**Background**
Bomb disposal teams need a tracked robot that drives up to a suspect object, picks it up, X-rays it and carries it away, so that nobody walks up to it. Today the team lays out X-ray equipment by hand and comes back for the object. A small builder of special vehicles will make 20 a year.

**Goals**
- Pick up 8 kg from the ground at least 100 mm ahead of the machine, and grasp objects up to 150 mm thick.
- Put the object in a container on board that takes 350 mm across and 300 mm high, and stops fragments sideways and downward.
- X-ray the object in the container. The beam must be impossible unless it falls on its detector.
- Handle loose items of up to 0.5 kg at the container's mouth, from both sides at once.
- Show the operator the ground at the gripper, the way behind and the inside of the container.
- Drive at 9 km/h on level ground, climb a 20° slope and get over a 250 mm step.

**Constraints**
- Size without the main lifting arm: at most 1.85 m long, 1.15 m wide and 1.75 m high, to fit the team's van.
- Mass: 180 kg, the limit of the van's ramp.
- Supply: 48 V, with at least 8 kWh on board, so that a call-out needs no recharge.
- Protection: IP65, for rain and hosing down.
- All drives stop and hold within 0.5 s when the operator's link is lost.
- Build cost: at most €90,000 in parts and labour.
- The builder can't lay up fibre composites, and 20 machines a year pay for no injection moulds or pressing dies.

## Design

**What the job loads**

The arm is sized at full stretch: 80 N at the fingertips, 1.07 m from the shoulder, is 86 N·m. The arm's own 4.4 kg adds about 22, so the shoulder must hold 108 N·m. On a 20° side slope the waist sees 108 × sin 20° = 37 N·m.

I expect the machine to weigh 200 kg, more than the brief allows, so I size the tracks for 208 kg with a load. On 20° that needs 698 N, which at the track's pitch radius of 193 mm is 67 N·m per side.

**Arm in front, container in the middle, X-ray behind**

Sinking the container into the hull would lower it, but the 440 x 490 x 175 mm battery would then have to go to one end. At the front the waist's gear motor hangs down to 240 mm above the ground. At the rear the two track motors, 285 mm long each, leave 94 mm between them. So the battery takes the middle of the hull and the container stands above it.

Holding the X-ray source in the gripper would save a mast. But the source weighs 5.4 kg, needs a 150 W supply through a slim arm, and can be aimed past the detector. I put it on a slewing mast over a fixed detector. Two switches, one ahead of the mast's bearing and one behind it, close only while the mast points straight ahead, within a few degrees. Each has a vane and an interlock channel of its own. The beam slants by 20°, which keeps the head behind most of the container's mouth, where the arm comes in.

**A container that X-rays pass**

A steel pot 410 mm in bore and 5 mm thick would weigh 0.78 m² × 39 kg/m² = 30 kg and block most of a 100 kV beam. A bought pot of polyethylene fibre laminate, with a 10 mm wall and a 12 mm floor, weighs 7.8 kg and lets the beam through. A moulded polyethylene drum holds it upright and keeps the weather off. The loose lid blows off upward.

An octagon of box sections under the pot's wall leads a downward blow to four feet, which stand over webs in the hull. A 6 mm laminate shield lies between pot and battery. A foam pad raises the object to 680 mm above the ground. With the upper arm just clear of the rim, the fingertips get down to about 660 mm.

**Tracks and hull**

Each rear drive wheel has a 1.2 kW, 48 V gear motor that gives 72 N·m continuously and 200 N·m at peak. At 150 rpm the track runs at 15.7 × 0.193 = 3.0 m/s. The drive wheel also stands on the ground, which makes the contact 1,067 mm long, but it has no spring.

Four sprung trailing arms a side carry the road wheels. With the drive wheels, ten wheels share the weight, on average 1,960 N / 10 = 196 N each. A wheel rises 17 mm on its spring and 4 mm more on a rubber stop. Road wheels and idlers are one nylon part, ten per machine.

The hull is welded 5052 sheet: 3 mm sides, 2.5 mm deck, 2 mm belly. Box ribs and webs stand where loads enter.

**An arm with its motors inside the links**

The shoulder's gear motor is 227 mm long and the joint 80 mm wide, so a motor across the joint would stick out on both sides. Instead the motors of shoulder, elbow and wrist each lie along the link before the joint and turn it through a bevel pair. The shoulder's motor hangs in the pedestal, where its weight is low.

- Shoulder: 58 N·m × 2 gives 110 N·m after losses, for 108.
- Elbow: 15 N·m × 4 gives 57, for 53.
- Wrist: 3.3 N·m × 55/9 gives 18, for 16.
- Waist: 10 N·m × 96/20 gives 45, for 37.

Waist and mast use the same type of bearing, gear motor and gears. That choice is made for cost.

The links are 6061 tube, except the forearm, which is Ø25 x 0.8 steel. Under 80 N it sags about 4 mm at the gripper; aluminium of that size would sag about 13 mm. There is no wrist roll, because a Ø25 forearm has no room for a second drive.

**Holding 8 kg between two fingers**

The lower finger is fixed to the wrist's shaft and bears the load. The upper one closes on it through a flat 60:1 reducer, driven by a motor inside that shaft. Its 22 N·m peak gives about 130 N at each tip. At a friction of 0.3 that holds 2 × 0.3 × 130 = 78 N, just the weight of 8 kg. A brake keeps the grip closed without power.

**Two small arms and the views**

The mast carries a small arm on each side. They reach 680 mm from their shoulders, and the container's mouth, 100 mm to each side of its middle, is 612 mm away. With 0.5 kg at full reach a shoulder needs about 5.5 N·m of its 7.8. Two cameras look at the ground under the gripper, and one each ahead, behind and into the container.

**Made without hard tools**

At 20 a year, sheet parts are laser-cut and folded, and round parts turned. The drive wheels are sand cast, because turning a Ø384 mm wheel from solid wastes most of the block. Drum and lid are rotationally moulded, the mast's shells vacuum formed and the covers spun; all of these need only simple moulds or mandrels. Motors, bearings, bevel gears, tracks, pot and X-ray equipment are bought.

**Wires, seals and stopping**

Four thin wires, for 24 V and CAN, climb through the waist's bearing and the post. In shoulder and elbow they wind like a clock spring on a printed drum. Silicone lips close the slots in which the links swing. Foam gaskets seal the hull's three openings.

A safety receiver opens the safety relay when the link has been lost for 0.1 s. The drives lose power and the spring brakes close. The track driver's top speed is to be set to 9 km/h, and the operator is to have a slow range of 4 km/h for slippery ground and descents; neither is in the model yet.

**Building and servicing it**

The hull is welded first, then the running gear goes on and the tracks are levered over the wheels. Battery and electronics tray go in through the middle opening. The plinth with frame, shield, detector and drum closes it, and the pot follows. The arm is built up from its base, and the mast comes last.

For service, each road wheel comes off with its axle once the track is off. The battery lifts out once the mast is turned aside and pot, plinth and electronics tray are off.

**Against the brief**

- Size: met, 1,656 x 1,040 x 1,544 mm for 1,850 x 1,150 x 1,750.
- Mass: missed. Hull with battery 153, drive wheels 11, swing arms 11, waist 5, arm 4 and mast 16 make about 200 kg. The battery alone is 48; one of 195 Ah would weigh 7 more. Hull and running gear must still lose at least 20, and where has to be worked out.
- 8 kg from the ground: met for reach, missed for torque with the grip and motors that the arm still needs. The tips touch the floor about 160 mm ahead of the tracks, for 100. The shoulder has only 2 N·m to spare, and a stronger grip and sealed motors weigh more. The elbow has 4 to spare and the wrist 2. The torque of all three must be checked with their weights, and their gear motors chosen to suit. The bevel teeth have a limited life at full load, and I estimate 100 MPa at the shoulder's weld. Both are to be tested. Beside a weld 6061 yields at about 110 MPa, so post, cap and shoulder housing are heat-treated to T6 again once they are welded, and bored after that. The bevels are replaced within a tested life.
- Grasp: met for size, at about 190 mm between the ends of the tips for 150, but missed for a sure hold. With the wrist more than about 70° up, the slot in its housing allows less. Holding 8 kg by friction alone has no reserve and is to be tested. For a reserve of two the grip must reach 44 N·m, and the small ones 2.7. Their drives already fill wrist and hubs, so these must grow, and the main fingers need a stronger steel.
- Container: met for size, 410 mm bore and about 358 mm under the lid, for 350 and 300. Fragment protection is to be tested; the pot has no blast rating yet.
- X-ray in the container: missed for the largest objects, to be tested for the rest. The beam spreads, so the 385 mm wide detector shows only about 260 mm across at 100 mm above the pad; wider objects show in part. At 300 mm above the pad it shows only about 180 mm, and a detector of 350 × 385 / 180 = 749 mm would be wider than the hull. So source and detector must be laid out anew, to show the largest objects in several pictures.
- Beam only on the detector: missed. A single switch that sticks would free the beam, so there are two. But both also close a few degrees to either side of straight ahead, and a collimator has to be worked out that keeps the beam on the detector wherever both close. It narrows the pictures, which the new layout of source and detector must allow for.
- 0.5 kg on each side: met for reach and shoulder torque, missed for a sure hold. The grip is to be tested: at its rated 1 N·m, friction of 0.3 holds only 2 × 0.3 × 6.1 = 3.7 N of the 4.9 N, so it needs part of its 2 N·m peak.
- Views: cameras placed, coverage to be tested.
- 9 km/h: met, as the tracks could run at 10.9 with 2 × 72 / 0.193 = 746 N of pull, over a third of the weight, but only for ground on which it can stop in time. The limit of 9 has still to be set.
- 20° slope: to be tested. 67 of 72 N·m leaves little for rolling drag, so long climbs draw on peak torque. How long the motors stand that has to be worked out; if too briefly, they need a higher reduction, for which 9 km/h leaves room.
- 250 mm step: to be tested; the front idler's axis is at 297 mm.
- 48 V and 8 kWh: met by a new battery, 48 V × 170 Ah = 8.2 kWh. Aged or cold it gives less than 8, and whether that lasts a call-out has to be worked out; if not, it takes the 195 Ah one.
- IP65: missed in arms and mast, to be tested on hull and plinth. The arm's joints have only grease and lips, and post and mast drain. Motors and electronics there must be IP65 themselves, perhaps in wider tubes.
- Stop in 0.5 s: to be tested. At 9 km/h a 0.3 s watchdog would leave 2.5 / 0.2 = 12.5 m/s², more than tracks can grip, so it acts in 0.1 s. If relay and brakes take 0.05 s more, 2.5 / 0.35 = 7.1 m/s² is needed, which is to be tested on dry ground. The slow range needs 1.11 / 0.35 = 3.2 m/s², which is to be tested on slippery ground. On a 20° descent the tracks must also hold 9.81 × sin 20° = 3.4 m/s² of gravity, about 6.5 in all, which is to be tested too. Where it can't stop in time there, the limit must be lower still. Whether the brakes of arms, waist and mast stop and hold their loads as quickly is not shown, and must be calculated and tested.
- Cost: not costed. Labour and parts, many of them made to order, must be priced against the €90,000. The shared slewing unit, the common wheel and the simple tooling serve it.

The model below doesn't have what is still open: stronger grips, arm motors to suit, the new layout of source and detector with its collimator, sealed motors and electronics in arms and mast, and a lighter hull and running gear. These, the speed limits, the track motors' reduction, the battery's size, the cost, and the tests of weld, bevels and stopping, must be settled before anyone builds it.

design.py (build123d, millimetres) builds the pieces and their assembly, and ends with product, the parts list, where each made piece names the folder of its shop programs. Part 1 of 5:

FILE: design.py
"""Tracked bomb disposal robot with a blast drum, an X-ray mast and three arms. The arm end is the front, -x."""

import math
from collections import namedtuple
from contextlib import contextmanager
from itertools import groupby

from build123d import *


# ---------------------------------------------------------------- standard parts
PITCH = {2: 0.4, 2.5: 0.45, 3: 0.5, 4: 0.7, 5: 0.8, 6: 1, 8: 1.25, 10: 1.5, 16: 2}  # ISO coarse threads
CLEAR = {2: 2.4, 2.5: 2.9, 3: 3.4, 4: 4.5, 5: 5.5, 6: 6.6, 8: 9, 10: 11}
HEAD_D = {2: 3.8, 2.5: 4.5, 3: 5.5, 4: 7, 5: 8.5, 6: 10, 8: 13, 10: 16}  # ISO 4762
NUT_SIZE = {3: (5.5, 2.4), 6: (10, 5.2), 8: (13, 6.8), 10: (16, 8.4), 16: (19, 2.5), 22: (27, 3), 40: (46, 5)}  # ISO 4032 and panel nuts: across flats, height
SINK = 2.24  # ISO 10642: head diameter for each mm of thread
PRESS, SLIP, RUN = 0.04, 0.04, 0.08  # on the diameter
SEAT_TIGHT, SEAT_EASY, TUBE_PLAY = 0.006, 0.02, 0.16  # k5 under a turning ring, g6 under a standing one; a plug in a drawn tube's bore
CUP_TIGHT = 0.025  # R6, for a drawn cup in aluminium
BOND = 0.15  # a film of adhesive
BACKLASH = 0.06  # of a spur wheel, in modules
Bearing = namedtuple("Bearing", "name bore ring od width")
B685, B6707 = Bearing("685", 5, 6.9, 11, 5), Bearing("6707", 35, 38, 44, 5)
B6902, B6904 = Bearing("6902", 15, 19.2, 28, 7), Bearing("6904", 20, 26, 37, 9)
B6203, B6206 = Bearing("6203", 17, 24.4, 40, 12), Bearing("6206", 30, 40, 62, 16)
Needle = namedtuple("Needle", "name bore od width d count wall shim_d shim_t")  # a drawn cup needle bearing, and the DIN 988 shim for its shaft
HK0608, HK1010 = Needle("HK0608", 6, 10, 8, 1.5, 12, 0.5, 12, 0.5), Needle("HK1010", 10, 14, 10, 1.5, 18, 0.5, 16, 0.5)
HK1412, HK2012 = Needle("HK1412", 14, 20, 12, 2, 19, 1, 20, 1), Needle("HK2012", 20, 26, 12, 2, 26, 1, 28, 1)
Circlip = namedtuple("Circlip", "groove slot t wide")
CIRCLIPS = {20: Circlip(19, 1.3, 1.2, 2.3), 25: Circlip(23.9, 1.3, 1.2, 2.3), 42: Circlip(39.5, 1.85, 1.75, 4)}  # DIN 471
KEY_W, KEY_H, KEY_SEAT, KEY_HUB = 8, 7, 4, 3.3  # DIN 6885 A
GearMotor = namedtuple("GearMotor", "d gear motor_d motor brake encoder boss_d boss_h shaft_d shaft_l flat pcd angles screw")
TRACK_MOTOR = GearMotor(110, 105, 104, 120, 40, 20, 61.9, 8, 25, 6, 0, 96, range(0, 360, 60), 8)
SLEW_MOTOR = GearMotor(56, 62, 52, 92, 28, 16, 32, 4, 12, 32, 1, 44, range(45, 360, 90), 5)
SHOULDER_MOTOR = GearMotor(62, 105, 40, 72, 30, 20, 37.9, 2, 16, 36, 0, 70, range(45, 360, 90), 4)
ELBOW_MOTOR = GearMotor(36, 66, 35, 71, 26, 34, 22, 2, 8, 20, 1, 30, range(45, 360, 90), 3)
WRIST_MOTOR = GearMotor(22, 46, 22, 45, 20, 34, 16, 6, 6, 20, 0.5, 0, (), None)  # its boss is threaded
SMALL_MOTOR = GearMotor(16, 42, 16, 44, 16, 10, 14, 5, 4, 15, 0.5, 0, (), None)  # its boss is threaded
BOSS_PITCH = 1

# ---------------------------------------------------------------- hull
HULL_Y, SIDE_T, BELLY_T, DECK_T = 335, 3, 2, 2.5
INSIDE_Y = HULL_Y - SIDE_T
NOSE_X, TAIL_X, FLOOR_Z, CHINE_Z, SEAM_Z, DECK_Z = -662, 680, 112, 163, 350, 478
BELLY = [(NOSE_X, SEAM_Z), (NOSE_X, CHINE_Z), (-582, FLOOR_Z), (600, FLOOR_Z), (TAIL_X, CHINE_Z), (TAIL_X, SEAM_Z)]
DECK = [(TAIL_X, SEAM_Z), (TAIL_X, 448), (652, DECK_Z), (-572, DECK_Z), (NOSE_X, 382), (NOSE_X, SEAM_Z)]
BEND = 1.5  # inside radius of bent sheet, in thicknesses
RIB_H, RIB_D, RIB_WALL, RIB_Z = 35, 20, 1.5, (184, 360)
STIFFENER_X = (-530, 540)  # beside the idlers and the track drives
WEB_T, WEB_SNIPE = 4, 5  # upright webs behind the return rollers and under the pot frame's feet
WEB, WEB_TOE = [(75, 0, 0), (75, 12, 20), (44, 120, 200)], (14, 65, 14)  # the free edge: in from the side, down from the deck, radius; its waist, and the length and height of its toe on the floor
DECK_WEB_T, DECK_WEB_H = 3, 24  # lengthwise webs carry the nuts of the two foot plates
DRIVE_WEB_W, DRIVE_WEB_GAP = 32, 2  # a level web over and under each track gearbox
GASKET_FREE, GASKET_T, PLATE_T, POCKET_DEPTH = 3, 2, 8, 5.5  # the foam is squeezed by a third
PLATE_Z = DECK_Z + GASKET_T  # underside of the two foot plates and the plinth
Hatch = namedtuple("Hatch", "x length width open_x open_l open_w screw_x screw_y pocket")  # the pockets under a foot plate: length, and from and to across
FRONT = Hatch(-428, 208, 400, -423, 166, 280, 80, 170, (116, 100, 186))
MIDDLE = Hatch(0, 630, 600, 0, 540, 510, 285, 274, None)
REAR = Hatch(505, 280, 400, 505, 210, 280, 117, 170, (190, 136, 186))
NUT_BLOCK_D, NUT_BLOCK_L, NUT_SPIGOT = 22, 22, 14
COAMING_H, COAMING_T = 12, 2  # the upstand round the middle hatch
RAIL_H, RAIL_W, RAIL_T, RAIL_HOLE, RAIL_HOLES = 50, 40, 3, 25, 9
PANEL_SEAL_FREE, PANEL_SEAL_T = 1, 0.8  # a rubber washer under each camera and switch
PORT_X, PORT_Z = (-226, 21), 265  # two screws in each side shut the ports for the leak test
BONDED_SEAL = (14, 8.7, 1)  # under an M8 head
EYE_D, EYE_Z, EYE_Y = 16, 322, 130  # cameras and laser look out under the upper ribs
EYE_SLANT, EYE_ROLL = 35, 30  # the front pair look down and inward, at the ground under the gripper
EYE_BOSS_D, EYE_WELL, EYE_SUNK, EYE_THREAD_L = 28, 22, 8, 12  # each lies sunk in a boss behind the wall
VENT_D, VENT_BORE, VENT_L, VENT_AT, DRAIN_X = 40, 30, 30, (635, 330), 480  # a vent behind each drive wheel, and a valve in the floor

# ---------------------------------------------------------------- running gear
TRACK_Y, TRACK_W, TRACK_T, TRACK_TOOTH, TREAD_DEPTH, TREAD_GAP, TRACK_BEVEL, TRACK_EDGE = 440, 160, 22, 7, 6, 6, 16, 13
TRACK_CORD = TRACK_TOOTH + 1  # from the tips of the teeth to the cords, where the track keeps its pitch
GUIDE_W, GUIDE_H, GROOVE_W, GROOVE_DEPTH = 16, 10, 20, 12
WHEEL_R, WHEEL_Y, WHEEL_W, WHEEL_PITCH, FIRST_WHEEL_X = 113, 394, 98, 247, -455
WHEEL_X, WHEEL_Z = [FIRST_WHEEL_X + i * WHEEL_PITCH for i in range(4)], WHEEL_R + TRACK_T
WHEEL_RIM, ROLLER_RIM, WHEEL_HUB = 4, 3, 52
SPOKE_T, SPOKE_STEP, SPOKE_CORNER = 4, 60, 9  # six spokes, as deep as the hub out to this radius
SLEEVE_D, SLEEVE_FLANGE, KNURL = 42, 2, 0.3  # the knurl's crests stand this far in the nylon
SLEEVE_RELIEF_D, SLEEVE_RELIEF_Y = 38, (416, 459)  # the sleeve is hollowed between its bearings' shoulders
SLEEVE_CLIP_Y, HUB_SWELL = 462, 0.5  # a circlip keeps the nylon on its sleeve, and leaves it this much room to swell
IDLER = (-702, 297)
ROLLER_R, ROLLER_X, ROLLER_Y, ROLLER_W, ROLLER_STEP = 56, (-319, 204), 366, 122, 20
SPROCKET_MODULE, SPROCKET_TEETH, SPROCKET_Y, SPROCKET_END_Y, SPROCKET_HUB_Y = 4, 94, 362, 473, 402
SPROCKET_TIP = SPROCKET_MODULE * (SPROCKET_TEETH + 2) / 2
SPROCKET_R = SPROCKET_TIP - TRACK_TOOTH  # where the track's teeth end
SPROCKET = (612, SPROCKET_R + TRACK_T)
SPROCKET_RIM, SPROCKET_WEB, SPROCKET_HUB_L, SPROCKET_HUB_D = 4, 5, 68, 46
SPROCKET_HOLES, SPROCKET_HOLE_D, SPROCKET_HOLE_R = 6, 94, 110
Cover = namedtuple("Cover", "r edge face_y depth")
COVER_T, COVER_LAP, COVER_GAP = 0.8, 10.5, 0.5
WHEEL_COVER, IDLER_COVER, ROLLER_COVER = Cover(WHEEL_R, 9, 502, 20), Cover(WHEEL_R, 3.5, 514, 32), Cover(ROLLER_R, 5, 495, 17)
CAP_R, CAP_Y, CAP_T, BAND_Y = 164, 502, COVER_T, 478  # the drive wheel's stepped cover
BUSH_D, BUSH_OD, BUSH_L, BUSH_FLANGE = 25, 28, 11.5, 1.5
PIVOT_SHIM = (35, 2)  # DIN 988; chosen from 0 to 4 thick at each pivot, to suit the welded hull's width
ARM_Y, ARM_T, ARM_HOLES = HULL_Y + BUSH_FLANGE, 25, ((36, -4, 15), (66, -8, 17), (127, -7, 14), (146, -4, 12), (164, -4, 12))
PIVOT_BOSS_D, PIVOT_L = 37, 38  # a boss on the arm's outer side sets its two bushes apart
TAIL_FROM, TAIL_T, TAIL_TOP, TAIL_END = 116, 12, 9, 14  # the arm is thinner from its axle to its spring
AXLE_Y = ARM_Y + ARM_T  # the face that every axle is screwed against
AXLE_THREAD, AXLE_THREAD_L, AXLE_D, AXLE_BORE, BEARING_Y = 16, 20, 25, (14, 110), (404, 467)
AXLE_COLLAR_D, AXLE_COLLAR_T = 32, 3  # the axle's seat
PIVOT_X, PIVOT_Z, SWING = 100, 150, 12  # the pivot lies this far ahead of its wheel
PEG_D, PEG_L, PEG_SPIGOT, PEG_AT = 14, 20, 10, (148, -23)  # from the pivot; the tail of a hanging arm lies on it
SPRING_X, SPRING_Y, SPRING_Z = 105, ARM_Y + ARM_T / 2, 138  # behind its wheel
SPRING_D, SPRING_WIRE, SPRING_COILS, SPRING_FITTED, SPRING_FREE, CUP_T, CUP_NOSE, CUP_PEG = 26, 3, 11, 90, 106, 3, 6, 8
BUMP_D, BUMP_BORE, BUMP_L, GUIDE_L, GUIDE_PIN = 15, 5, 25, 24, 12  # the bump stop in the spring takes the last two degrees of the swing
SEAT_W, SEAT_D, SEAT_H, SEAT_T = 44, 28, 39, 3
BAR_L, BAR_H, BAR_BOLTS, BAR_TRAVEL, JACK_X, LUG_T = 180, 38, (72, 142), 36, -502, 16  # the bar carries the idler
JACK_Y, JACK_L, IDLER_PAD_H, IDLER_PAD_T, BAR_HOLE = HULL_Y + 13, 70, 30, 25, (31, 20)
DRIVE_FLANGE_D, DRIVE_FLANGE_T, DRIVE_BODY_D, DRIVE_BEARING_Y, DRIVE_SEAL = 124, 8, 72, (340, 372), (30, 47, 7)
DRIVE_SHAFT_Y, DRIVE_SHAFT_BORE, END_WASHER = (291, SPROCKET_HUB_Y + SPROCKET_HUB_L - 0.5), (12, 100), (38, 6)
KEYS = {"Key": (312, 32), "Wheel key": (435.5, 63)}  # middle and length, in the gearbox and in the drive wheel

# ---------------------------------------------------------------- battery and electronics
BATTERY, BATTERY_FOOT, BATTERY_BOLT = (440, 490, 175), 6, (240, 200)
BATTERY_Z = FLOOR_Z + BELLY_T + RAIL_H
BATTERY_VENT, VENT_SPIGOT = (-150, 140), (34, 24)  # across and up its rear face; diameter and length for the hose
TRAY, TRAY_BOLT, TRAY_LAND, BUFFER, BUFFER_STUD = (440, 480, 1.5), (200, 220), 18, 20, 10
TRAY_RIM, TRAY_RELIEF = 20, 4.5  # its edges are folded up, and end this far from the corners
TRAY_Z = BATTERY_Z + BATTERY[2] + BUFFER
Unit = namedtuple("Unit", "x y length width height fins")
UNITS = {
    "Track driver": Unit(140, -95, 130, 190, 50, 9),
    "Contactor": Unit(175, 50, 66, 56, 62, 0),
    "Fuse block": Unit(170, 116, 80, 56, 34, 0),
    "Safety relay": Unit(160, 175, 90, 45, 70, 0),
    "Converter": Unit(40, 125, 100, 160, 40, 7),
    "Computer": Unit(-10, -140, 120, 150, 55, 8),
    "Radio switch": Unit(-140, -170, 100, 70, 30, 0),
    "X-ray controller": Unit(0, -10, 110, 70, 38, 0),
    "Branch fuses": Unit(-140, 165, 90, 44, 34, 0),
    "Safety receiver": Unit(-50, 130, 60, 110, 35, 0),
}
BOARD, BOARD_HOLES, STANDOFF_L = (100, 70, 1.6), (92, 62), 10
BOARD_AT = [(-140, y) for y in (-80, 0, 80)]
MOTOR_PLUG, POWER_PLUG, CAN_PLUG, BUS_PLUG, GRIP_PLUG = (-42, 14), (42, 19), (42, -20), (42, 5), (42, -7.5)

# ---------------------------------------------------------------- plinth and drum
PLINTH_H, PLINTH_T = 88, 1.5
PLINTH_Z = PLATE_Z + PLINTH_H
SPACER_D, SPACER_BORE, POST_STUD = 16, 9, 16
FLANGE_W, FLANGE_T, HATCH_SEAL_W, HATCH_SEAL_FREE, HATCH_SEAL_T = 15, 2, 12, 10, 6.5  # a ledge inside the plinth's skirt, and the foam under it
FRAME_R, BEAM_H, BEAM_L, FRAME_FOOT_Y = 205, 60, 570, 271  # an octagon of box sections under the blast pot's wall; two of its sides run on to the feet
FRAME_Z = PLINTH_Z - PLINTH_T
PANEL_D, PANEL_HOLE, PANEL_Z, PANEL_PITCH = 22, 22.3, 520, 68  # IEC 60947-5 panel holes
# What stands in the plinth's far face, and how far it reaches in
PANEL = {"Tether socket": 25, "X-ray key": 45, "Beam lamp": 50, "Warning lamp": 40, "Stop button": 50, "Key switch": 45, "Isolator": 42, "Charging socket": 30}
PANEL_X = {name: (k - (len(PANEL) - 1) / 2) * PANEL_PITCH for k, name in enumerate(PANEL)}
DRUM_R, DRUM_TOP_R, DRUM_H, DRUM_WALL, DRUM_EDGE, DRUM_MOUTH_R = 282, 252, 492, 2.5, 12, 216
DRUM_BOLT, DRUM_KEY_HOLE, DRUM_THREAD_L = (164, 164), 12, 14
LID_H, LID_TOP_R, LID_WALL, LID_SPIGOT = 57, 247, 2.5, 22
POT_R, POT_WALL, POT_FLOOR = 205, 10, 12  # the bore and walls of the blast pot
PAD_T, PAD_RISE, PAD_SPACER_L = 25, 75, 380  # foam holds a charge off the pot's floor, where the gripper reaches it
DETECTOR, DETECTOR_BOLT, DETECTOR_DROP, DETECTOR_STUD = (465, 385, 15), (200, 160), 17.5, 18
SHIELD, SHIELD_BOLT = (470, 430, 6), (FRAME_R, 203)  # it hangs under the frame, and lies between all of the pot and the battery
SHIELD_TOP = FRAME_Z - BEAM_H - DETECTOR_DROP

# ---------------------------------------------------------------- slewing unit, for waist and mast
RING_BORE, RING_PITCH, RING_OD, RING_H, RING_INNER_PCD, RING_OUTER_PCD, RING_SINK = 55, 85, 120, 15, 65, 105, 5.4
SLEW_MODULE, SLEW_TEETH, PINION_TEETH, SLEW_FACE, SLEW_TOP, SLEW_BORE = 1.5, 96, 20, 12, 31, 50
SLEW_CENTRES = SLEW_MODULE * (SLEW_TEETH + PINION_TEETH) / 2
PINION_Z, PINION_SCREW_Z = 3, 10
FOOT_PCD, FOOT_ANGLES = 120, (18, 130, 230, 342)
PILLAR_AT, PILLAR_L = 62, 34
SLEW_RECESS, RING_PINS, WAIST_DOWEL = 2, (90, 210, 330), (45, -68)  # these three centre the pedestal in its seal
RING_SEAL, MOTOR_SEAL = (90, 2), (51, 1.5)  # O-rings under the mast's bearing and over its gearbox
MAST_SWING, STOP_R, STOP_PEG, STOP_PIN = 90, 64.5, (6, 18), (8, 26)  # a peg under the mast's wheel and two pins in its plate
STOP_HOME = 270
HOME_R, HOME_SWITCH_L, HOME_GAP, VANE_W, VANE_T = 94, 60, 1, 8, 2  # each switch stands clear of wheel and bearing, and sees its own vane while the beam points at the detector
HOME_AT = Pos(HOME_R, 0), Pos(-HOME_R, 0)  # further apart than the mast swings, so that neither sees the other's vane
DRAIN_D = 5

# ---------------------------------------------------------------- main arm
WAIST_X, SHOULDER_Z, UPPER_L, FORE_L = -423, 830, 474, 401
UPPER_RISE, ELBOW_BEND, WRIST_BEND = 18, 73, 17
WAIST_Z = PLATE_Z - PILLAR_L
FOOT_RING_D, FOOT_RING_H, FOOT_RING_PCD, O_RING = 122, 35, 113, 3
FOOT_SPIGOT = (102, 4)
PEDESTAL_D, PEDESTAL_BORE, PEDESTAL_FLOOR, PEDESTAL_PCD, PEDESTAL_TOP, POST_CAP_T = 98, 82, 10, 90, 632, 10
PEDESTAL_WALL, PEDESTAL_RIM = 3, 18  # it is relieved inside, under the rim that takes the screws
PEDESTAL_Z, SHOULDER_MOTOR_Z = WAIST_Z + SLEW_TOP - SLEW_RECESS, PEDESTAL_TOP - 2 * POST_CAP_T
POST_D, POST_WALL, UPPER_D, UPPER_WALL, FORE_D, FORE_WALL = 46, 5, 45, 2, 25, 0.8
POST_TUBE_WALL = 5.5  # before it is bored
SMALL_D, SMALL_WALL = 22, 1
POST_SHAFT_D, POST_PIN_Z, POST_HEXAGON, POST_SOCKET = 16, 22, 13, 18
# A bevel joint: the housing is fast to the link before it, and a crank on the wheel's shaft swings in its slot.
Joint = namedtuple("Joint", "d ball half tube_d inlet slot swing thread pitch cap_l cap_t pins bearing seat hexagon bevel crank mount drum")
Bevel = namedtuple("Bevel", "module pinion wheel shift face back")  # the profile shift thickens the pinion's teeth
Crank = namedtuple("Crank", "thick wide eye plug_d plug_l duct cone")
Mount = namedtuple("Mount", "d flat needle front back screw screw_at screw_turn turn way_d way_at")  # lengths from the joint's axis; the cables' way lies on the side of its flat
CableDrum = namedtuple("CableDrum", "disc wall")  # its disc stands this far from the crank's middle, between the gears and the wires
SpannerHoles = namedtuple("SpannerHoles", "d r floor")
SHOULDER = Joint(72, False, 35, POST_D, 36, (-8.5, 8.5), (-124, 20), 64, 1.5, 10, 5, SpannerHoles(5, 26, 35), B6203, 25, 22,
                 Bevel(2.5, 12, 24, 0.2, 11, 22), Crank(12, 20, 36, 41, 50, 6, 8), Mount(POST_D - 2 * POST_WALL, 2.5, HK2012, 33, 77, 4, (50, 60), 180, 0, 7, 18.5), CableDrum(18, 1))
ELBOW = Joint(86, True, 26, UPPER_D, 24, (-6.5, 6.5), (-130, 20), 64, 1.5, 9, 17, SpannerHoles(5, 22, 31), B6902, 20, 17,  # folds until the tubes nearly meet
              Bevel(1.5, 10, 40, 0.3, 9, 12), Crank(8, 20, 34, FORE_D - 2 * FORE_WALL, 38, 5.5, 4), Mount(UPPER_D - 2 * UPPER_WALL, 2.5, HK1412, 33.5, 80, 4, (50, 61), 225, 45, 5.5, 18), CableDrum(9.8, 1.2))
WRIST = Joint(58, False, 29, FORE_D, 17, (-12, 4), (-117, 128), 53, 1, 7, 3.5, SpannerHoles(3, 24.5, 30), B6707, 26, 22,  # the lower finger is its crank
              Bevel(0.9, 9, 55, 0.3, 7.5, 7), None, Mount(FORE_D - 2 * FORE_WALL, 1.2, HK1010, 27, 70, 3, (40, 46.5), 270, 180, 4, 9.8), None)
SMALL_ELBOW = Joint(41, True, 12.5, SMALL_D, 13, (-4, 4), (-120, 0), 30, 0.75, 5.5, 8, SpannerHoles(2.5, 9.5, 14.5), B685, 10, 7,
                    Bevel(0.6, 11, 45, 0.2, 4, 6.3), Crank(4, 8, 13, 7, 17, 2.5, 0), Mount(SMALL_D - 2 * SMALL_WALL, 1.2, HK0608, 15.2, 53, 3, (26.5, 32.5), 227, 47, 2.5, 9.2), CableDrum(4.6, 0.8))
BEVEL_JOINTS = {"Shoulder": SHOULDER, "Elbow": ELBOW, "Wrist": WRIST, "Small elbow": SMALL_ELBOW}
PINION_NOTCH, TUBE_MITRE = (16, 15.6, 22.5), 37  # with its arm down, the shoulder's crank clears the pinion and its tube the post
PLUG_BORE = (25, 38)  # in the shoulder's crank
LIP_T, LIP_SUNK, LIP_FOOT = 0.5, 0.4, (0.6, 2.5)  # the seal in a crank's slot, which leaves its lips 1.4 or more a side to fold in
ARM_CORES, SMALL_GRIP_CORES = (1.3, 1.3, 0.8, 0.8), (0.45,) * 4  # the diameters of the wires for 24 V and CAN, which lie bonded side by side
FLEX_T, FLEX_HOLE, FLEX_AT, FLEX_Z = 0.2, 4, 120, 15  # the grip's flat cable, 3 wide, and where it enters the wrist's shaft
PLUG_SCREW_AT, CRANK_TAPER = (11, 30), 25  # along a crank's plug; degrees
OVERRUN = 3  # degrees from the end of a range to the end of its slot
Finger = namedtuple("Finger", "d bore pin knee spread straight tip tip_d eye lap root hexagon z")
FINGER = Finger(11, 6.2, 6, 130, 27, 20, 56, 9, 33, 46, 108, WRIST.hexagon, -4)
SMALL_FINGER = Finger(8, 4.2, 4, 123, 26, 22, 62, 8, 18, 21, 25, 6, 4)
TIP_PIN_L, TIP_RIB = 70, 4
ROOT_W, ROOT_T, ROOT_TAPER_FROM, ROOT_SPIGOT = 18, 12, 36, 8  # a main finger's solid root tapers to its tube
PALM_R, PALM_T, PALM_SPAN = (30, 36), 6, (-10, 48)  # the rubber buffer between the main fingers; degrees from the lower one
GRIP_D, GRIP_L, GRIP_RATIO, GRIP_HEXAGON, GRIP_HUB_L = 51, 11, 60, 12, 7.5  # the grip's cycloidal reducer
GRIP_MOTOR_D, GRIP_MOTOR_Z, GRIP_SHAFT_D, WRIST_FLANGE_T = 32, 9.5, 4, 1.5  # its gear motor lies in the wrist's shaft

# ---------------------------------------------------------------- mast and small arms
MAST_X, MAST_Y, MAST_CHAMFER, MAST_EDGE, MAST_DRAFT, SHELL_T, SHELL_SEAM = 510, 68, 10, 7, 3, 3, 0.6
MAST_Z = PLATE_Z + PLATE_T
SKIRT_D, SKIRT_TOP, SKIRT_GROOVE, COLLAR_D, COLLAR_TOP, COLLAR_H, SPUN_T = 260, 562, 3, 208, 680, 126, 1.2
SKIRT_SEAT = (SKIRT_D + 1, SKIRT_D - 2 * SPUN_T - 4)  # the groove that it is bonded in
SHELL_Z, FACE_X = COLLAR_TOP + 1, 196
MAST = [(457, SHELL_Z), (495, 1020, 1500), (486, 1328, 105), (FACE_X, 1338, 64), (FACE_X, 1547, 82), (513, 1536, 240), (652, 1376, 240), (639, 1040, 2500), (571, SHELL_Z)]
SHELL_SCREWS = [(248, 1502), (248, 1379), (425, 1485), (432, 1346), (618, 1230), (518, 1020), (572, 843), (487, 700)]
SHELL_DATUM, SHELL_SLOT, SHELL_GRILLE_HOLE = SHELL_SCREWS[4], 7, 5  # one screw places a shell; under the other heads it has room to grow with heat
SPINE_X, SPINE_L, SPINE_W, SPINE_WALL, SPINE_TOP, FOOT_T = 531, 50, 120, 2, 1240, 10
FOOT = [(69, 25, 10), (52, 66, 5), (-20, 66, 20), (-51, 54, 12)]  # half its outline
SPINE_Z = MAST_Z + SLEW_TOP + FOOT_T
SPINE_WINDOW, SPINE_WINDOWS_Z = 70, (800, 890, 1030, 1120)
SPINE_GEL_T, SPINE_DAM_T = 5, 2.5  # the gel stands up to the drain, on a rubber dam that the foot squeezes by a fifth
# x, y and diameter of each cable in the spine; the second set stands on both sides
SINGLE_CORES = {"source": (516, 0, 7), "camera": (515, 8, 4), "radar": (515, 13, 3), "satellite": (515, -8, 2.5), "radio": (515, -12, 2.5),
                "stop radio": (521, 6, 2.5), "head camera": (521, -6, 4)}
PAIRED_CORES = {"fan": (521, 12, 2.5), "shoulder": (521, 17, 3), "elbow": (525, 2, 3), "grip": (526, 6, 1.8)}
CHEEK_T, CHEEK_INSET, TIE_D, TIES = 5, 17, 14, [(536, z) for z in (730, 960, 1200)]
CHEEK_Y = SPINE_W / 2
CHEEK_WINDOWS = [(533, 845, 190, 56), (567, 1080, 205, 74), (589, 1364, 50, 44), (259, 1440, 92, 34), (578, 1222, 46, 40), (517, 1314, 38, 28)]
LEDGE, LEDGE_SCREW = (38, 70, 8), (487, 22)  # carries the collar
GRILLE, GRILLE_D, GRILLE_OPEN, GRILLE_PCD, GRILLE_T = (494, 1417), 140, 112, 128, 2
GRILLE_HOLE, GRILLE_PITCH, GRILLE_SLANT = 7, 9, 115  # perforated in staggered, slanting rows
FAN, FAN_T, FAN_HOLES = 92, 25, 82.5
NOSE_Z, NOSE_D, NOSE_BASE_D, NOSE_L, NOSE_THREAD, WINDOW_D, WINDOW_T = 1440, 78, 92, 62, 24, 58, 3
NOSE_PITCH, NOSE_TAPPED, NOSE_NOTCH = 1.5, 30, NOSE_THREAD / 2 + 2
NOSE_PLATE_X, NOSE_PLATE_T, NOSE_PLATE_SCREW, RADAR_Z = 224, 10, 25, 1402
NOSE_PLATE, NOSE_PLATE_WINDOW = [(33, SPINE_W / 2, 0), (-33, SPINE_W / 2, 0), (-33, 42, 5), (-46, 29, 5)], (46, 22, 66)  # half its outline; length, width and pitch
HEAD_EYE_AT, HEAD_EYE_SLANT, HEAD_EYE_NOTCH = (235, 1353), 22, ((224, 249), (1330, 1354), 12)  # a camera looks down from the head into the pot and at the small grippers
BRACKET_W, BRACKET_T, BRACKET_LEG, BRACKET_END, BRACKET_SCREW = 24, 2, 23, 12, (6, 17)
SOURCE_AT, SOURCE, SOURCE_BOLT, BEAM_SLANT = (346, 1434), (168, 140, 112), (55, 45), 20  # aimed at the detector's middle
SMALL_AT, SMALL_Y, SMALL_UPPER_L, SMALL_ROD_L, ROD_D, ROD_WALL = (566, 1292), 100, 235, 250, 10, 1.5
KNUCKLE_D, KNUCKLE_END, KNUCKLE_FLANGE, KNUCKLE_PCD = 34, 118, 48, 41
SERVO_D, SERVO_L, SERVO_FLANGE, SERVO_PCD, SERVO_OUT_Y = 52, 55, 70, 62, 57
HUB_D, HUB_BORE, HUB_Z, HUB_SCREW_R = 35, 30, (-16, 15), 6.3

SIX = range(30, 360, 60)
UP, DOWN = Vector(0, 0, 1), Vector(0, 0, -1)
BASE, TOP = (Align.CENTER, Align.CENTER, Align.MIN), (Align.CENTER, Align.CENTER, Align.MAX)


# ================================================================ sketches and features
def polar(r, angle):
    return r * math.cos(math.radians(angle)), r * math.sin(math.radians(angle))


def outline(*corners):
    """A face through corners (x, y, edge): a positive edge is a radius, a negative one a chamfer."""
    points, pieces = [Vector(c[0], c[1]) for c in corners], []
    for i, (p, corner) in enumerate(zip(points, corners)):
        edge = corner[2] if len(corner) > 2 else 0
        back, on = (points[i - 1] - p).normalized(), (points[(i + 1) % len(points)] - p).normalized()
        half = math.radians(back.get_angle(on)) / 2
        run = edge / math.tan(half) if edge > 0 else -edge
        crown = p + (back + on).normalized() * (edge / math.sin(half) - edge) if edge > 0 else None
        pieces.append((p + back * run, crown, p + on * run))
    edges = []
    for (a, crown, b), (following, _, _) in zip(pieces, pieces[1:] + pieces[:1]):
        if a != b:
            edges.append(Edge.make_line(a, b) if crown is None else Edge.make_three_point_arc(a, crown, b))
        if b != following:
            edges.append(Edge.make_line(b, following))
    return Face(Wire(edges))


def section(*corners):
    """Half the section of a round piece, (radius, z, edge), ready to revolve about Z."""
    return Plane.XZ * outline(*corners)


def inset(corners, by):
    """An open chain of corners moved to its left, with the radii that keep it parallel."""
    points = [Vector(c[0], c[1]) for c in corners]
    ways = [(b - a).normalized() for a, b in zip(points, points[1:])]
    moved = []
    for p, corner, a, b in zip(points, corners, ways[:1] + ways, ways + ways[-1:]):
        q = p + UP.cross(a + b) * (by / (1 + a.dot(b)))
        moved.append((q.X, q.Y, corner[2] - (by if a.cross(b).Z > 0 else -by) if len(corner) > 2 else 0))
    return moved


def strip(corners, t):
    """The section of a bent sheet whose outside runs through the corners, turning left."""
    outside = [corners[0], *((*c, (BEND + 1) * t) for c in corners[1:-1]), corners[-1]]
    return outline(*outside, *inset(outside, t)[::-1])


def tooth_angle(module, teeth, r, pressure, backlash):
    """Half the angle that an involute tooth takes up at radius r."""
    base = module * teeth / 2 * math.cos(pressure)
    involute = lambda a: math.tan(a) - a
    return (math.pi / 2 - backlash / module) / teeth + involute(pressure) - involute(math.acos(min(base / r, 1)))


def spur(module, teeth):
    """An involute spur wheel of 20 degrees with a tooth on +x."""
    pitch_r, pressure = module * teeth / 2, math.radians(20)
    root, tip = pitch_r - 1.25 * module, pitch_r + module
    foot = max(root, pitch_r * math.cos(pressure))
    flank = lambda k, r, side: Vector(polar(r, k * 360 / teeth + side * math.degrees(tooth_angle(module, teeth, r, pressure, BACKLASH * module))))
    edges = []
    for k in range(teeth):
        for side in (-1, 1):
            edges.append(Edge.make_three_point_arc(*(flank(k, r, side) for r in (foot, pitch_r, tip))))
            if foot > root:
                edges.append(Edge.make_line(flank(k, root, side), flank(k, foot, side)))
        edges += [Edge.make_line(flank(k, tip, -1), flank(k, tip, 1)), Edge.make_line(flank(k, root, 1), flank(k + 1, root, -1))]
    return Face(Wire(edges))


def ring_of(pcd, angles, z=0):
    return [Pos(*polar(pcd / 2, a), z) for a in angles]


def corners_of(x, y, z=0):
    return [Pos(i * x, j * y, z) for i in (-1, 1) for j in (-1, 1)]


def radial(r, angle, z):
    """A place on a round face about Z, looking outward."""
    return Rot(0, 0, angle) * Pos(r, 0, z) * Rot(0, 90, 0)


def under(places):
    return [p * Rot(180, 0, 0) for p in places]


def drilled(places, d, depth):
    with Locations(*places):
        Cylinder(d / 2, depth, align=TOP, mode=Mode.SUBTRACT)


def tapped(places, d, depth):
    """Blind threads, with the core hole three pitches deeper."""
    drilled(places, d, depth)
    drilled(places, d - PITCH[d], depth + 3 * PITCH[d])


def countersunk(places, d, depth):
    drilled(places, CLEAR[d], depth)
    with Locations(*places):
        Cone(0, SINK * d / 2, SINK * d / 2, align=TOP, mode=Mode.SUBTRACT)


def hexagon(across, z0, z1, mode=Mode.ADD):
    extrude(Pos(0, 0, z0) * outline(*(polar(across / math.sqrt(3), a) for a in range(0, 360, 60))), z1 - z0, dir=UP, mode=mode)


def block(x, y, z, mode=Mode.ADD):
    """A box between the limits of x, y and z."""
    with Locations((x[0], y[0], z[0])):
        Box(x[1] - x[0], y[1] - y[0], z[1] - z[0], align=Align.MIN, mode=mode)


def side_by_side(cores):
    """The place across the row, and the diameter, of each wire."""
    return [(sum(cores[:k]) + (d - sum(cores)) / 2, d) for k, d in enumerate(cores)]


def round_bar(d, z0, z1, mode=Mode.ADD):
    with Locations((0, 0, z0)):
        Cylinder(d / 2, z1 - z0, align=BASE, mode=mode)


def make_sleeve(d, bore, z0, z1):
    """Any plain tube, washer or spacer."""
    with BuildPart() as sleeve:
        round_bar(d, z0, z1)
        round_bar(bore, z0, z1, Mode.SUBTRACT)
    return sleeve.part


def clip_groove(d, r, z):
    """The corners of a circlip's groove in a shaft of radius r, from z upward."""
    clip = CIRCLIPS[d]
    return [(r, z), (clip.groove / 2, z), (clip.groove / 2, z + clip.slot), (r, z + clip.slot)]


# ================================================================ hull
def hatch_screws(hatch, z):
    return [Pos(hatch.x, 0) * p for p in corners_of(hatch.screw_x, hatch.screw_y, z)]


def pivot(wheel_x):
    return wheel_x - PIVOT_X, PIVOT_Z


def roller_z(x):
    """A return roller touches the track's upper run."""
    lean = math.atan2(IDLER[1] - SPROCKET[1], SPROCKET[0] - IDLER[0]) - math.asin((SPROCKET_R - WHEEL_R) / math.dist(IDLER, SPROCKET))
    return IDLER[1] - (x - IDLER[0]) * math.tan(lean) + (WHEEL_R - ROLLER_R) / math.cos(lean)


def make_hull_side():
    """Flat, with y up; its ears close the ends of the ribs."""
    with BuildPart() as side:
        with BuildSketch():
            add(outline(*((*c, 8) for c in BELLY[1:-1] + DECK[1:-1])))
            with Locations(*((x, z) for x in (NOSE_X, TAIL_X) for z in RIB_Z)):
                RectangleRounded(2 * RIB_D, RIB_H, 3)
        extrude(amount=SIDE_T)
        drilled([Pos(*pivot(x), SIDE_T) for x in WHEEL_X], BUSH_D + 0.3, SIDE_T)
        drilled([Pos(*pivot(x), SIDE_T) * Pos(*PEG_AT) for x in WHEEL_X], PEG_SPIGOT + 0.3, SIDE_T)
        drilled([Pos(x, roller_z(x), SIDE_T) for x in ROLLER_X], AXLE_D + 0.3, SIDE_T)
        drilled([Pos(IDLER[0] + x, IDLER[1], SIDE_T) for x in BAR_BOLTS], CLEAR[10], SIDE_T)
        drilled([Pos(x, PORT_Z, SIDE_T) for x in PORT_X], 8.5, SIDE_T)
        drilled([Pos(*VENT_AT, SIDE_T)], VENT_D + 0.4, SIDE_T)
        drilled([Pos(*SPROCKET, SIDE_T)], B6206.od + 0.5, SIDE_T)
        drilled([Pos(*SPROCKET, SIDE_T) * p for p in ring_of(TRACK_MOTOR.pcd, TRACK_MOTOR.angles)], CLEAR[8], SIDE_T)
    return side.part


FRONT_EYES = [Pos(NOSE_X + BELLY_T, s * EYE_Y, EYE_Z) * Rot(0, -90, 0) * Rot(0, 0, 180 + s * EYE_ROLL) for s in (-1, 1)]  # on the wall's inside; each leans to its x
LASER_EYE = Pos(NOSE_X, 0, EYE_Z) * Rot(0, -90, 0)
REAR_EYE = Pos(TAIL_X, 0, EYE_Z) * Rot(0, 90, 0)
DRAIN_AT = Pos(DRAIN_X, 0, FLOOR_Z) * Rot(180, 0, 0)


def make_belly():
    lean = math.radians(EYE_SLANT)
    with BuildPart() as belly:
        extrude(Plane.XZ * strip(BELLY, BELLY_T), INSIDE_Y, both=True)
        drilled([LASER_EYE, REAR_EYE, DRAIN_AT], EYE_D + 0.4, BELLY_T)
        with BuildSketch(*(Plane(eye) for eye in FRONT_EYES)), Locations((BELLY_T * math.tan(lean) / 2, 0)):
            SlotOverall(EYE_WELL / math.cos(lean) + BELLY_T * math.tan(lean), EYE_WELL)
        extrude(amount=BELLY_T, mode=Mode.SUBTRACT)
    return belly.part


def make_camera_boss():
    """Welded behind the front wall on its mitre, through which the camera goes in. Its well slopes outward, and so drains."""
    with BuildPart() as boss:
        round_bar(EYE_BOSS_D, -EYE_SUNK - EYE_THREAD_L, EYE_BOSS_D)
        split(bisect_by=Plane(Rot(0, -EYE_SLANT, 0)), keep=Keep.BOTTOM)
        round_bar(EYE_WELL, -EYE_SUNK, EYE_BOSS_D, Mode.SUBTRACT)
        drilled([Pos(0, 0, -EYE_SUNK)], EYE_D, EYE_THREAD_L)
    return boss.part


def front_camera(eye):
    """The floor of a boss's well."""
    return eye * Rot(0, EYE_SLANT, 0) * Pos(0, 0, -EYE_SUNK)


def make_deck():
    with BuildPart() as deck:
        extrude(Plane.XZ * strip(DECK, DECK_T), INSIDE_Y, both=True)
        for hatch in (FRONT, MIDDLE, REAR):
            with BuildSketch(Plane.XY.offset(DECK_Z)), Locations((hatch.open_x, 0)):
                RectangleRounded(hatch.open_l, hatch.open_w, 12)
            extrude(amount=-DECK_T, mode=Mode.SUBTRACT)
            drilled(hatch_screws(hatch, DECK_Z), NUT_SPIGOT + 0.3, DECK_T)
    return deck.part


def make_coaming():
    """Half of the upstand: a U of strip, which stands on its edge at y = 0."""
    x, z = MIDDLE.open_w / 2 + COAMING_T, MIDDLE.open_l / 2 + COAMING_T
    with BuildPart() as coaming:
        extrude(Plane.XZ * strip([(-x, 0), (-x, -z), (x, -z), (x, 0)], COAMING_T), COAMING_H, dir=(0, 1, 0))
    return coaming.part


def make_box_tube(w, h, wall, z0, z1):
    with BuildPart() as tube:
        with BuildSketch(Plane.XY.offset(z0)):
            RectangleRounded(w, h, wall + 1)
            RectangleRounded(w - 2 * wall, h - 2 * wall, 1, mode=Mode.SUBTRACT)
        extrude(amount=z1 - z0)
    return tube.part


def make_rib():
    return make_box_tube(RIB_D, RIB_H, RIB_WALL, -INSIDE_Y, INSIDE_Y)


def make_stiffener():
    """Upright inside a hull side, from floor to deck."""
    return make_box_tube(RIB_D, RIB_H, RIB_WALL, FLOOR_Z + BELLY_T, DECK_Z - DECK_T)


WEB_X = (-MIDDLE.length / 2 - RIB_D / 2 - WEB_T / 2, -FRAME_R, FRAME_R)


def make_hull_web():
    """On edge inside a hull side, from floor to deck; x points inward and y up."""
    top, floor, (waist, toe, high) = DECK_Z - DECK_T, FLOOR_Z + BELLY_T, WEB_TOE
    with BuildPart() as web:
        extrude(outline((0, top, -WEB_SNIPE), (0, floor, -WEB_SNIPE), (toe, floor), (toe, floor + 3), (waist, floor + high, 15),
                        *((x, top - down, r) for x, down, r in WEB[::-1])), WEB_T / 2, both=True)
    return web.part


def x_at(a, b, z):
    """Where the line through two corners passes this height."""
    return a[0] + (b[0] - a[0]) * (z - a[1]) / (b[1] - a[1])


def make_deck_web(hatch):
    """On edge under the deck, from a rib to the sloping end, and welded to two of a foot plate's nuts; y points up."""
    skin, top = inset(DECK, DECK_T), DECK_Z - DECK_T
    knee, foot = (skin[3], skin[4]) if hatch is FRONT else (skin[2], skin[1])
    rib, low = math.copysign((MIDDLE.length + RIB_D) / 2, hatch.x), top - DECK_WEB_H
    with BuildPart() as web:
        extrude(outline((rib, top, -WEB_SNIPE), (knee[0], top, BEND * DECK_T), (x_at(knee, foot, low), low), (rib, low)), DECK_WEB_T / 2, both=True)
    return web.part


def drive_web_z(s):
    """The underside of the web over (1) or under (-1) a track gearbox."""
    return SPROCKET[1] + s * ((TRACK_MOTOR.d + WEB_T) / 2 + DRIVE_WEB_GAP) - WEB_T / 2


def make_drive_web(s):
    """Inside a hull side, from the stiffener to the belly. The bead on the gearbox's side stops short of the gearbox."""
    skin = inset(BELLY, BELLY_T)
    with BuildPart() as web:
        block((STIFFENER_X[1] + RIB_D / 2, x_at(skin[4], skin[4 + s], drive_web_z(s))), (-DRIVE_WEB_W / 2, DRIVE_WEB_W / 2), (0, WEB_T))
    return web.part


def make_battery_rail():
    """An angle along z with its corner on the axis: the short leg along +x carries the battery. Bilge water passes the holes in the other."""
    with BuildPart() as rail:
        extrude(outline((0, 0), (RAIL_W, 0), (RAIL_W, RAIL_T), (RAIL_T, RAIL_T), (RAIL_T, RAIL_H), (0, RAIL_H)), INSIDE_Y, both=True)
        drilled([Pos(RAIL_W / 2 + 2, 0, s * BATTERY_BOLT[1]) * Rot(90, 0, 0) for s in (-1, 1)], NUT_SPIGOT + 0.3, RAIL_T)
        pitch = 2 * INSIDE_Y / RAIL_HOLES
        drilled([Pos(0, RAIL_H - RAIL_T - RAIL_HOLE / 2, (k + 0.5) * pitch - INSIDE_Y) * Rot(0, -90, 0) for k in range(RAIL_HOLES)], RAIL_HOLE, RAIL_T)
    return rail.part


def make_nut_block(spigot, thread=17):
    """Welded under a sheet, with a blind thread. On the deck its spigot stands proud, and the cover is screwed down on it."""
    with BuildPart() as nut:
        revolve(section((0, 0), (NUT_SPIGOT / 2, 0, -0.5), (NUT_SPIGOT / 2, -spigot), (NUT_BLOCK_D / 2, -spigot), (NUT_BLOCK_D / 2, -spigot - NUT_BLOCK_L, -1), (0, -spigot - NUT_BLOCK_L)))
        tapped([Pos()], 8, thread)
    return nut.part


CROSS_CLIP_Y = ARM_Y + PIVOT_L + BUSH_FLANGE + PIVOT_SHIM[1] + 0.2


def make_cross_tube():
    """Its ends are the swing arms' pivots. Bonded in the hull's sides with elastic polyurethane, whose fillet of 5 inside stays tight as the tube bends."""
    r, end = BUSH_D / 2, CROSS_CLIP_Y + 5
    half = [*clip_groove(BUSH_D, r, CROSS_CLIP_Y), (r, end, -1), (r - 3, end)]
    with BuildPart() as tube:
        revolve(section(*half, *((c[0], -c[1], *c[2:]) for c in half[::-1])))
    return tube.part


def make_spring_seat():
    """A shelf with two lugs, welded to the hull at y = 0."""
    with BuildPart() as seat:
        extrude(Plane.XZ * strip([(-SEAT_W / 2, SEAT_H), (-SEAT_W / 2, 0), (SEAT_W / 2, 0), (SEAT_W / 2, SEAT_H)], SEAT_T), SEAT_D, dir=(0, 1, 0))
        extrude(Plane.YZ * outline((SEAT_D, 20), (SEAT_D, SEAT_H), (12, SEAT_H)), SEAT_W, both=True, mode=Mode.SUBTRACT)
        drilled([Pos(0, SPRING_Y - HULL_Y, SEAT_T)], CUP_PEG + 0.4, SEAT_T)
    return seat.part


def make_stop_peg():
    with BuildPart() as peg:
        revolve(section((0, -SIDE_T), (PEG_SPIGOT / 2, -SIDE_T, -0.5), (PEG_SPIGOT / 2, 0), (PEG_D / 2, 0), (PEG_D / 2, PEG_L, -1), (0, PEG_L)))
    return peg.part


def make_roller_boss():
    """Its spigot ends flush with the inside of the hull, where a web is welded across it."""
    top, thread, pitch = AXLE_Y - HULL_Y, AXLE_THREAD_L + 3, PITCH[AXLE_THREAD]
    with BuildPart() as boss:
        revolve(section((0, -SIDE_T), (AXLE_D / 2, -SIDE_T, -0.5), (AXLE_D / 2, 0), (20, 0), (20, top, -3), (0, top)))
        drilled([Pos(0, 0, top)], AXLE_THREAD, thread)
        drilled([Pos(0, 0, top)], AXLE_THREAD - pitch, thread + 1.75 * pitch)
    return boss.part


def make_idler_pad():
    """Welded all round inside the hull, from the front wall to the stiffener; takes the idler bar's bolts in blind threads, so that no water gets in."""
    ends = (NOSE_X + BELLY_T - IDLER[0], STIFFENER_X[0] - RIB_D / 2 - IDLER[0])
    with BuildPart() as pad:
        block(ends, (-IDLER_PAD_H / 2, IDLER_PAD_H / 2), (0, IDLER_PAD_T))
        tapped([Pos(x, 0, IDLER_PAD_T) for x in BAR_BOLTS], 10, 16)
    return pad.part


def make_jack_lug():
    with BuildPart() as lug:
        Box(30, 26, LUG_T, align=BASE)
        drilled([Pos(0, 0, LUG_T)], 10, LUG_T)
    return lug.part


def make_gasket(hatch):
    """Closed-cell EPDM foam, at its free thickness."""
    with BuildPart() as gasket:
        with BuildSketch():
            RectangleRounded(hatch.length, hatch.width, 5)
            with Locations((hatch.open_x - hatch.x, 0)):
                RectangleRounded(hatch.open_l, hatch.open_w, 12, mode=Mode.SUBTRACT)
        extrude(amount=GASKET_FREE)
        drilled(corners_of(hatch.screw_x, hatch.screw_y, GASKET_FREE), SPACER_D + 1, GASKET_FREE)
    return gasket.part


# ================================================================ running gear; round pieces have z as the distance from the robot's middle
def make_swing_arm(far=False):
    """Its tail arches over the stop peg, and ends in a shelf for the spring."""
    drop, shelf, tail = WHEEL_Z - PIVOT_Z, SPRING_Z - CUP_T - PIVOT_Z, PIVOT_X + SPRING_X
    (peg, arch), relief, end = (PEG_AT[0], PEG_AT[1] + PEG_D / 2), (ARM_T - TAIL_T) / 2, tail + TAIL_END
    with BuildPart() as arm:
        extrude(outline((-19, -17, 17), (PIVOT_X + 8, drop - 19, 30), (peg - 10, arch, 20), (peg + 10, arch, 12), (peg + 26, shelf - 13, 10), (end, shelf - 13, 3), (end, shelf, 3),
                        (tail - 23, shelf, 9), (tail - 32, TAIL_TOP, 12), (PIVOT_X, TAIL_TOP, 100), (-19, 21, 17)), ARM_T, dir=UP)
        for z in (0, ARM_T - relief):
            block((TAIL_FROM, 2 * tail), (-PIVOT_X, PIVOT_X), (z, z + relief), Mode.SUBTRACT)
        round_bar(PIVOT_BOSS_D, ARM_T, PIVOT_L)
        drilled([Pos(0, 0, PIVOT_L)], BUSH_OD, PIVOT_L)
        drilled([Pos(PIVOT_X, drop, ARM_T)], AXLE_THREAD, ARM_T)
        for x, y, d in ARM_HOLES:
            drilled([Pos(x, y, ARM_T)], d, ARM_T)
        drilled([Pos(tail, shelf, ARM_T / 2) * Rot(-90, 0, 0)], CUP_PEG + 0.2, 7)
        if far:
            mirror(about=Plane.XZ, mode=Mode.REPLACE)
    return arm.part

def spring_end(length):
    """A peg, the flange that the spring stands on, and a nose of this length inside it."""
    guide = SPRING_D / 2 - SPRING_WIRE - 0.7
    return [(0, -5), (CUP_PEG / 2, -5, -0.5), (CUP_PEG / 2, 0), (SPRING_D / 2, 0), (SPRING_D / 2, CUP_T), (guide, CUP_T), (guide, CUP_T + length, -1)]


def make_spring_cup():
    with BuildPart() as cup:
        revolve(section(*spring_end(CUP_NOSE), (0, CUP_T + CUP_NOSE)))
    return cup.part


def make_spring_guide():
    """Under the hull's seat; the bump stop is pushed on its pin."""
    end, pin = CUP_T + GUIDE_L, BUMP_BORE / 2
    with BuildPart() as guide:
        revolve(section(*spring_end(GUIDE_L), (pin, end), (pin, end + GUIDE_PIN, -0.5), (0, end + GUIDE_PIN)))
    return guide.part


def make_spring():
    return make_sleeve(SPRING_D, SPRING_D - 2 * SPRING_WIRE, 0, SPRING_FITTED)


AXLE_CLIP_Y = BEARING_Y[1] + B6904.width


def make_axle():
    r, thread, end = (B6904.bore - SEAT_EASY) / 2, AXLE_THREAD / 2, AXLE_CLIP_Y + 4.5
    collar = [(AXLE_COLLAR_D / 2, AXLE_Y), (AXLE_COLLAR_D / 2, AXLE_Y + AXLE_COLLAR_T), (AXLE_D / 2, AXLE_Y + AXLE_COLLAR_T + (AXLE_COLLAR_D - AXLE_D) / 2)]
    with BuildPart() as axle:
        revolve(section((0, AXLE_Y - AXLE_THREAD_L), (thread, AXLE_Y - AXLE_THREAD_L, -1.5), (thread, AXLE_Y - 4), (thread - 1.4, AXLE_Y - 4), (thread - 1.4, AXLE_Y),
                        *collar, (AXLE_D / 2, BEARING_Y[0]), (r, BEARING_Y[0]), *clip_groove(B6904.bore, r, AXLE_CLIP_Y), (r, end, -1), (0, end)))
        drilled([Pos(0, 0, end)], *AXLE_BORE)
        drilled([radial(AXLE_D / 2, 0, BEARING_Y[0] - 12)], 6, AXLE_D)  # for a tommy bar
    return axle.part


def tread(r, y0, y1, ring):
    """The outside of a wheel or roller: two discs with the groove for the track's guide, the step that takes the cover, and a roller's inner ring."""
    a, b, step = TRACK_Y - GROOVE_W / 2, TRACK_Y + GROOVE_W / 2, r - COVER_T - BOND
    inner = [(step, y0, -1), (step, y0 + ring), (r, y0 + ring)] if ring else [(r, y0, -2)]
    return [*inner, (r, a), (r - GROOVE_DEPTH, a), (r - GROOVE_DEPTH, b), (r, b), (r, y1 - COVER_LAP), (step, y1 - COVER_LAP), (step, y1, -1)]


def make_hub_sleeve():
    """Holds a wheel's two bearings in metal. Its knurl keys it in the nylon, which lies between its flange and a circlip."""
    r, seat, waist, flange = SLEEVE_D / 2, (B6904.od - PRESS / 2) / 2, B6904.od / 2 - 1.2, BEARING_Y[0] + SLEEVE_FLANGE
    with BuildPart() as sleeve:
        revolve(section((r + 3, BEARING_Y[0]), (r + 3, flange), (r, flange), *clip_groove(SLEEVE_D, r, SLEEVE_CLIP_Y), (r, AXLE_CLIP_Y, -0.8), (seat, AXLE_CLIP_Y, -0.5),
                        (seat, BEARING_Y[1]), (waist, BEARING_Y[1]), (waist, BEARING_Y[0] + B6904.width), (seat, BEARING_Y[0] + B6904.width), (seat, BEARING_Y[0], -0.5)))
        round_bar(SLEEVE_RELIEF_D, *SLEEVE_RELIEF_Y, Mode.SUBTRACT)
    return sleeve.part


WHEEL_HUB_Y = (BEARING_Y[0] + SLEEVE_FLANGE, SLEEVE_CLIP_Y - HUB_SWELL)


def wheel_bore():
    return [(SLEEVE_D / 2 - PRESS, WHEEL_HUB_Y[1]), (SLEEVE_D / 2 - PRESS, WHEEL_HUB_Y[0], -1)]


def wheel_hollow(r, wall):
    """Radius of the hollow on each side of a wheel, and its floor from the track's middle."""
    return r - wall, GROOVE_W / 2 + wall


def wheel_section(r, wall, y0, y1, core, ring=0):
    """The tread, and a core of this radius that is as long as the hub."""
    rim, floor = wheel_hollow(r, wall)
    hollow = lambda s, end, boss: [(rim, end), (rim, TRACK_Y + s * floor), (core, TRACK_Y + s * floor), (core, boss)]
    return section(*tread(r, y0, y1, ring), *hollow(1, y1, WHEEL_HUB_Y[1]), *wheel_bore(), *hollow(-1, y0, WHEEL_HUB_Y[0])[::-1])


def wheel_windows():
    with BuildSketch() as windows:
        Circle(WHEEL_R - GROOVE_DEPTH - WHEEL_RIM)
        Circle(WHEEL_HUB / 2, mode=Mode.SUBTRACT)
        with PolarLocations(0, 6):
            Rectangle(WHEEL_R, SPOKE_T, align=(Align.MIN, Align.CENTER), mode=Mode.SUBTRACT)
        fillet(windows.vertices(), SPOKE_CORNER)
    return windows.sketch


def make_wheel():
    """Its spokes stand on edge to the side loads of a skid turn."""
    with BuildPart() as wheel:
        revolve(wheel_section(WHEEL_R, WHEEL_RIM, WHEEL_Y, WHEEL_Y + WHEEL_W, SPOKE_STEP))
        extrude(Pos(0, 0, WHEEL_Y) * wheel_windows(), WHEEL_W, dir=UP, mode=Mode.SUBTRACT)
    return wheel.part


def make_roller():
    with BuildPart() as roller:
        revolve(wheel_section(ROLLER_R, ROLLER_RIM, ROLLER_Y, ROLLER_Y + ROLLER_W, WHEEL_HUB / 2, ROLLER_STEP))
    return roller.part


def make_spun(outside, t):
    """A spun cup, from its outside: the closed face lies on z = 0 and the rim above it."""
    with BuildPart() as cup:
        revolve(section(*outside, *inset(outside, t)[::-1]))
    return cup.part


def make_cover(cover):
    """Bonded on with silicone, which a blade parts; the wheel also comes off with its axle and cover on."""
    return make_spun([(0, 0), (cover.r, 0, cover.edge), (cover.r, cover.depth)], COVER_T)


def make_sprocket_cover():
    """Bonded on the rim's step with silicone, which a blade parts."""
    step, rim = CAP_Y - BAND_Y, CAP_Y - SPROCKET_END_Y + COVER_LAP - COVER_GAP
    return make_spun([(0, 0), (CAP_R, 0, 11), (CAP_R, step, 4), (SPROCKET_R, step, 5), (SPROCKET_R, rim)], CAP_T)


def make_idler_disc():
    return make_sleeve(2 * WHEEL_R - 4, AXLE_D + 3, WHEEL_Y - COVER_T, WHEEL_Y)


CAST_DRAFT = math.tan(math.radians(1.5))
SPROCKET_GROOVE = (TRACK_Y - GROOVE_W / 2, TRACK_Y + GROOVE_W / 2)
SPROCKET_STEP = SPROCKET_R - CAP_T - BOND


def sprocket_casting(stock=0):
    """Half the drive wheel's section, with stock on the faces that are machined. Web and parting lie under the track's middle."""
    rim, floor = SPROCKET_TIP - 2.25 * SPROCKET_MODULE - SPROCKET_RIM, SPROCKET_R - GROOVE_DEPTH - SPROCKET_RIM
    hub, shelf, web = SPROCKET_HUB_D / 2, GROOVE_W / 2 + SPROCKET_RIM, SPROCKET_WEB / 2

    def side(s, rim_end, hub_end):
        lean = lambda y, to: abs(y - TRACK_Y - s * to) * CAST_DRAFT
        return [(0, hub_end + s * stock), (hub - stock * CAST_DRAFT, hub_end + s * stock), (hub + lean(hub_end, web), TRACK_Y + s * web, 6), (floor - 1, TRACK_Y + s * web, 4),
                (floor, TRACK_Y + s * shelf, 2), (rim - lean(rim_end, shelf), TRACK_Y + s * shelf, 3), (rim, rim_end)]

    tip, band, draft = SPROCKET_TIP + stock, SPROCKET_R + stock, stock and CAST_DRAFT
    crown = tip + (TRACK_Y - SPROCKET_Y) * draft
    outside = [(tip, SPROCKET_Y), (crown, TRACK_Y), (crown - 5 * draft, TRACK_Y + 5), (band + (SPROCKET_END_Y - TRACK_Y) * draft, TRACK_Y + 5, 3), (band, SPROCKET_END_Y)]
    return section(*side(-1, SPROCKET_Y, SPROCKET_HUB_Y), *outside, *side(1, SPROCKET_END_Y, SPROCKET_HUB_Y + SPROCKET_HUB_L)[::-1])


def make_sprocket():
    """Its teeth drive the track's inner row, its groove takes the guide rib, and its plain band carries the outer row. The casting is heat-treated to T6."""
    bore, span, outside = TRACK_MOTOR.shaft_d, (SPROCKET_Y, SPROCKET_END_Y), 2 * SPROCKET_TIP + 2
    with BuildPart() as sprocket:
        revolve(sprocket_casting(), Axis.Z)
        add(make_sleeve(outside, 2 * (SPROCKET_R - GROOVE_DEPTH), *SPROCKET_GROOVE), mode=Mode.SUBTRACT)
        add(make_sleeve(outside, 2 * SPROCKET_STEP, SPROCKET_END_Y - COVER_LAP, SPROCKET_END_Y), mode=Mode.SUBTRACT)
        with BuildSketch(Plane.XY.offset(SPROCKET_Y)):
            Circle(outside / 2)
            add(spur(SPROCKET_MODULE, SPROCKET_TEETH), mode=Mode.SUBTRACT)
        extrude(amount=TRACK_Y - SPROCKET_Y, mode=Mode.SUBTRACT)
        drilled(ring_of(2 * SPROCKET_HOLE_R, range(0, 360, 360 // SPROCKET_HOLES), SPROCKET_END_Y), SPROCKET_HOLE_D, SPROCKET_HUB_L)
        round_bar(bore, *span, Mode.SUBTRACT)
        block((0, bore / 2 + KEY_HUB), (-KEY_W / 2, KEY_W / 2), span, Mode.SUBTRACT)
    return sprocket.part


def make_end_washer():
    return make_sleeve(END_WASHER[0], CLEAR[10], 0, END_WASHER[1])


def key_place(y):
    return radial(TRACK_MOTOR.shaft_d / 2 - KEY_SEAT, 0, y)
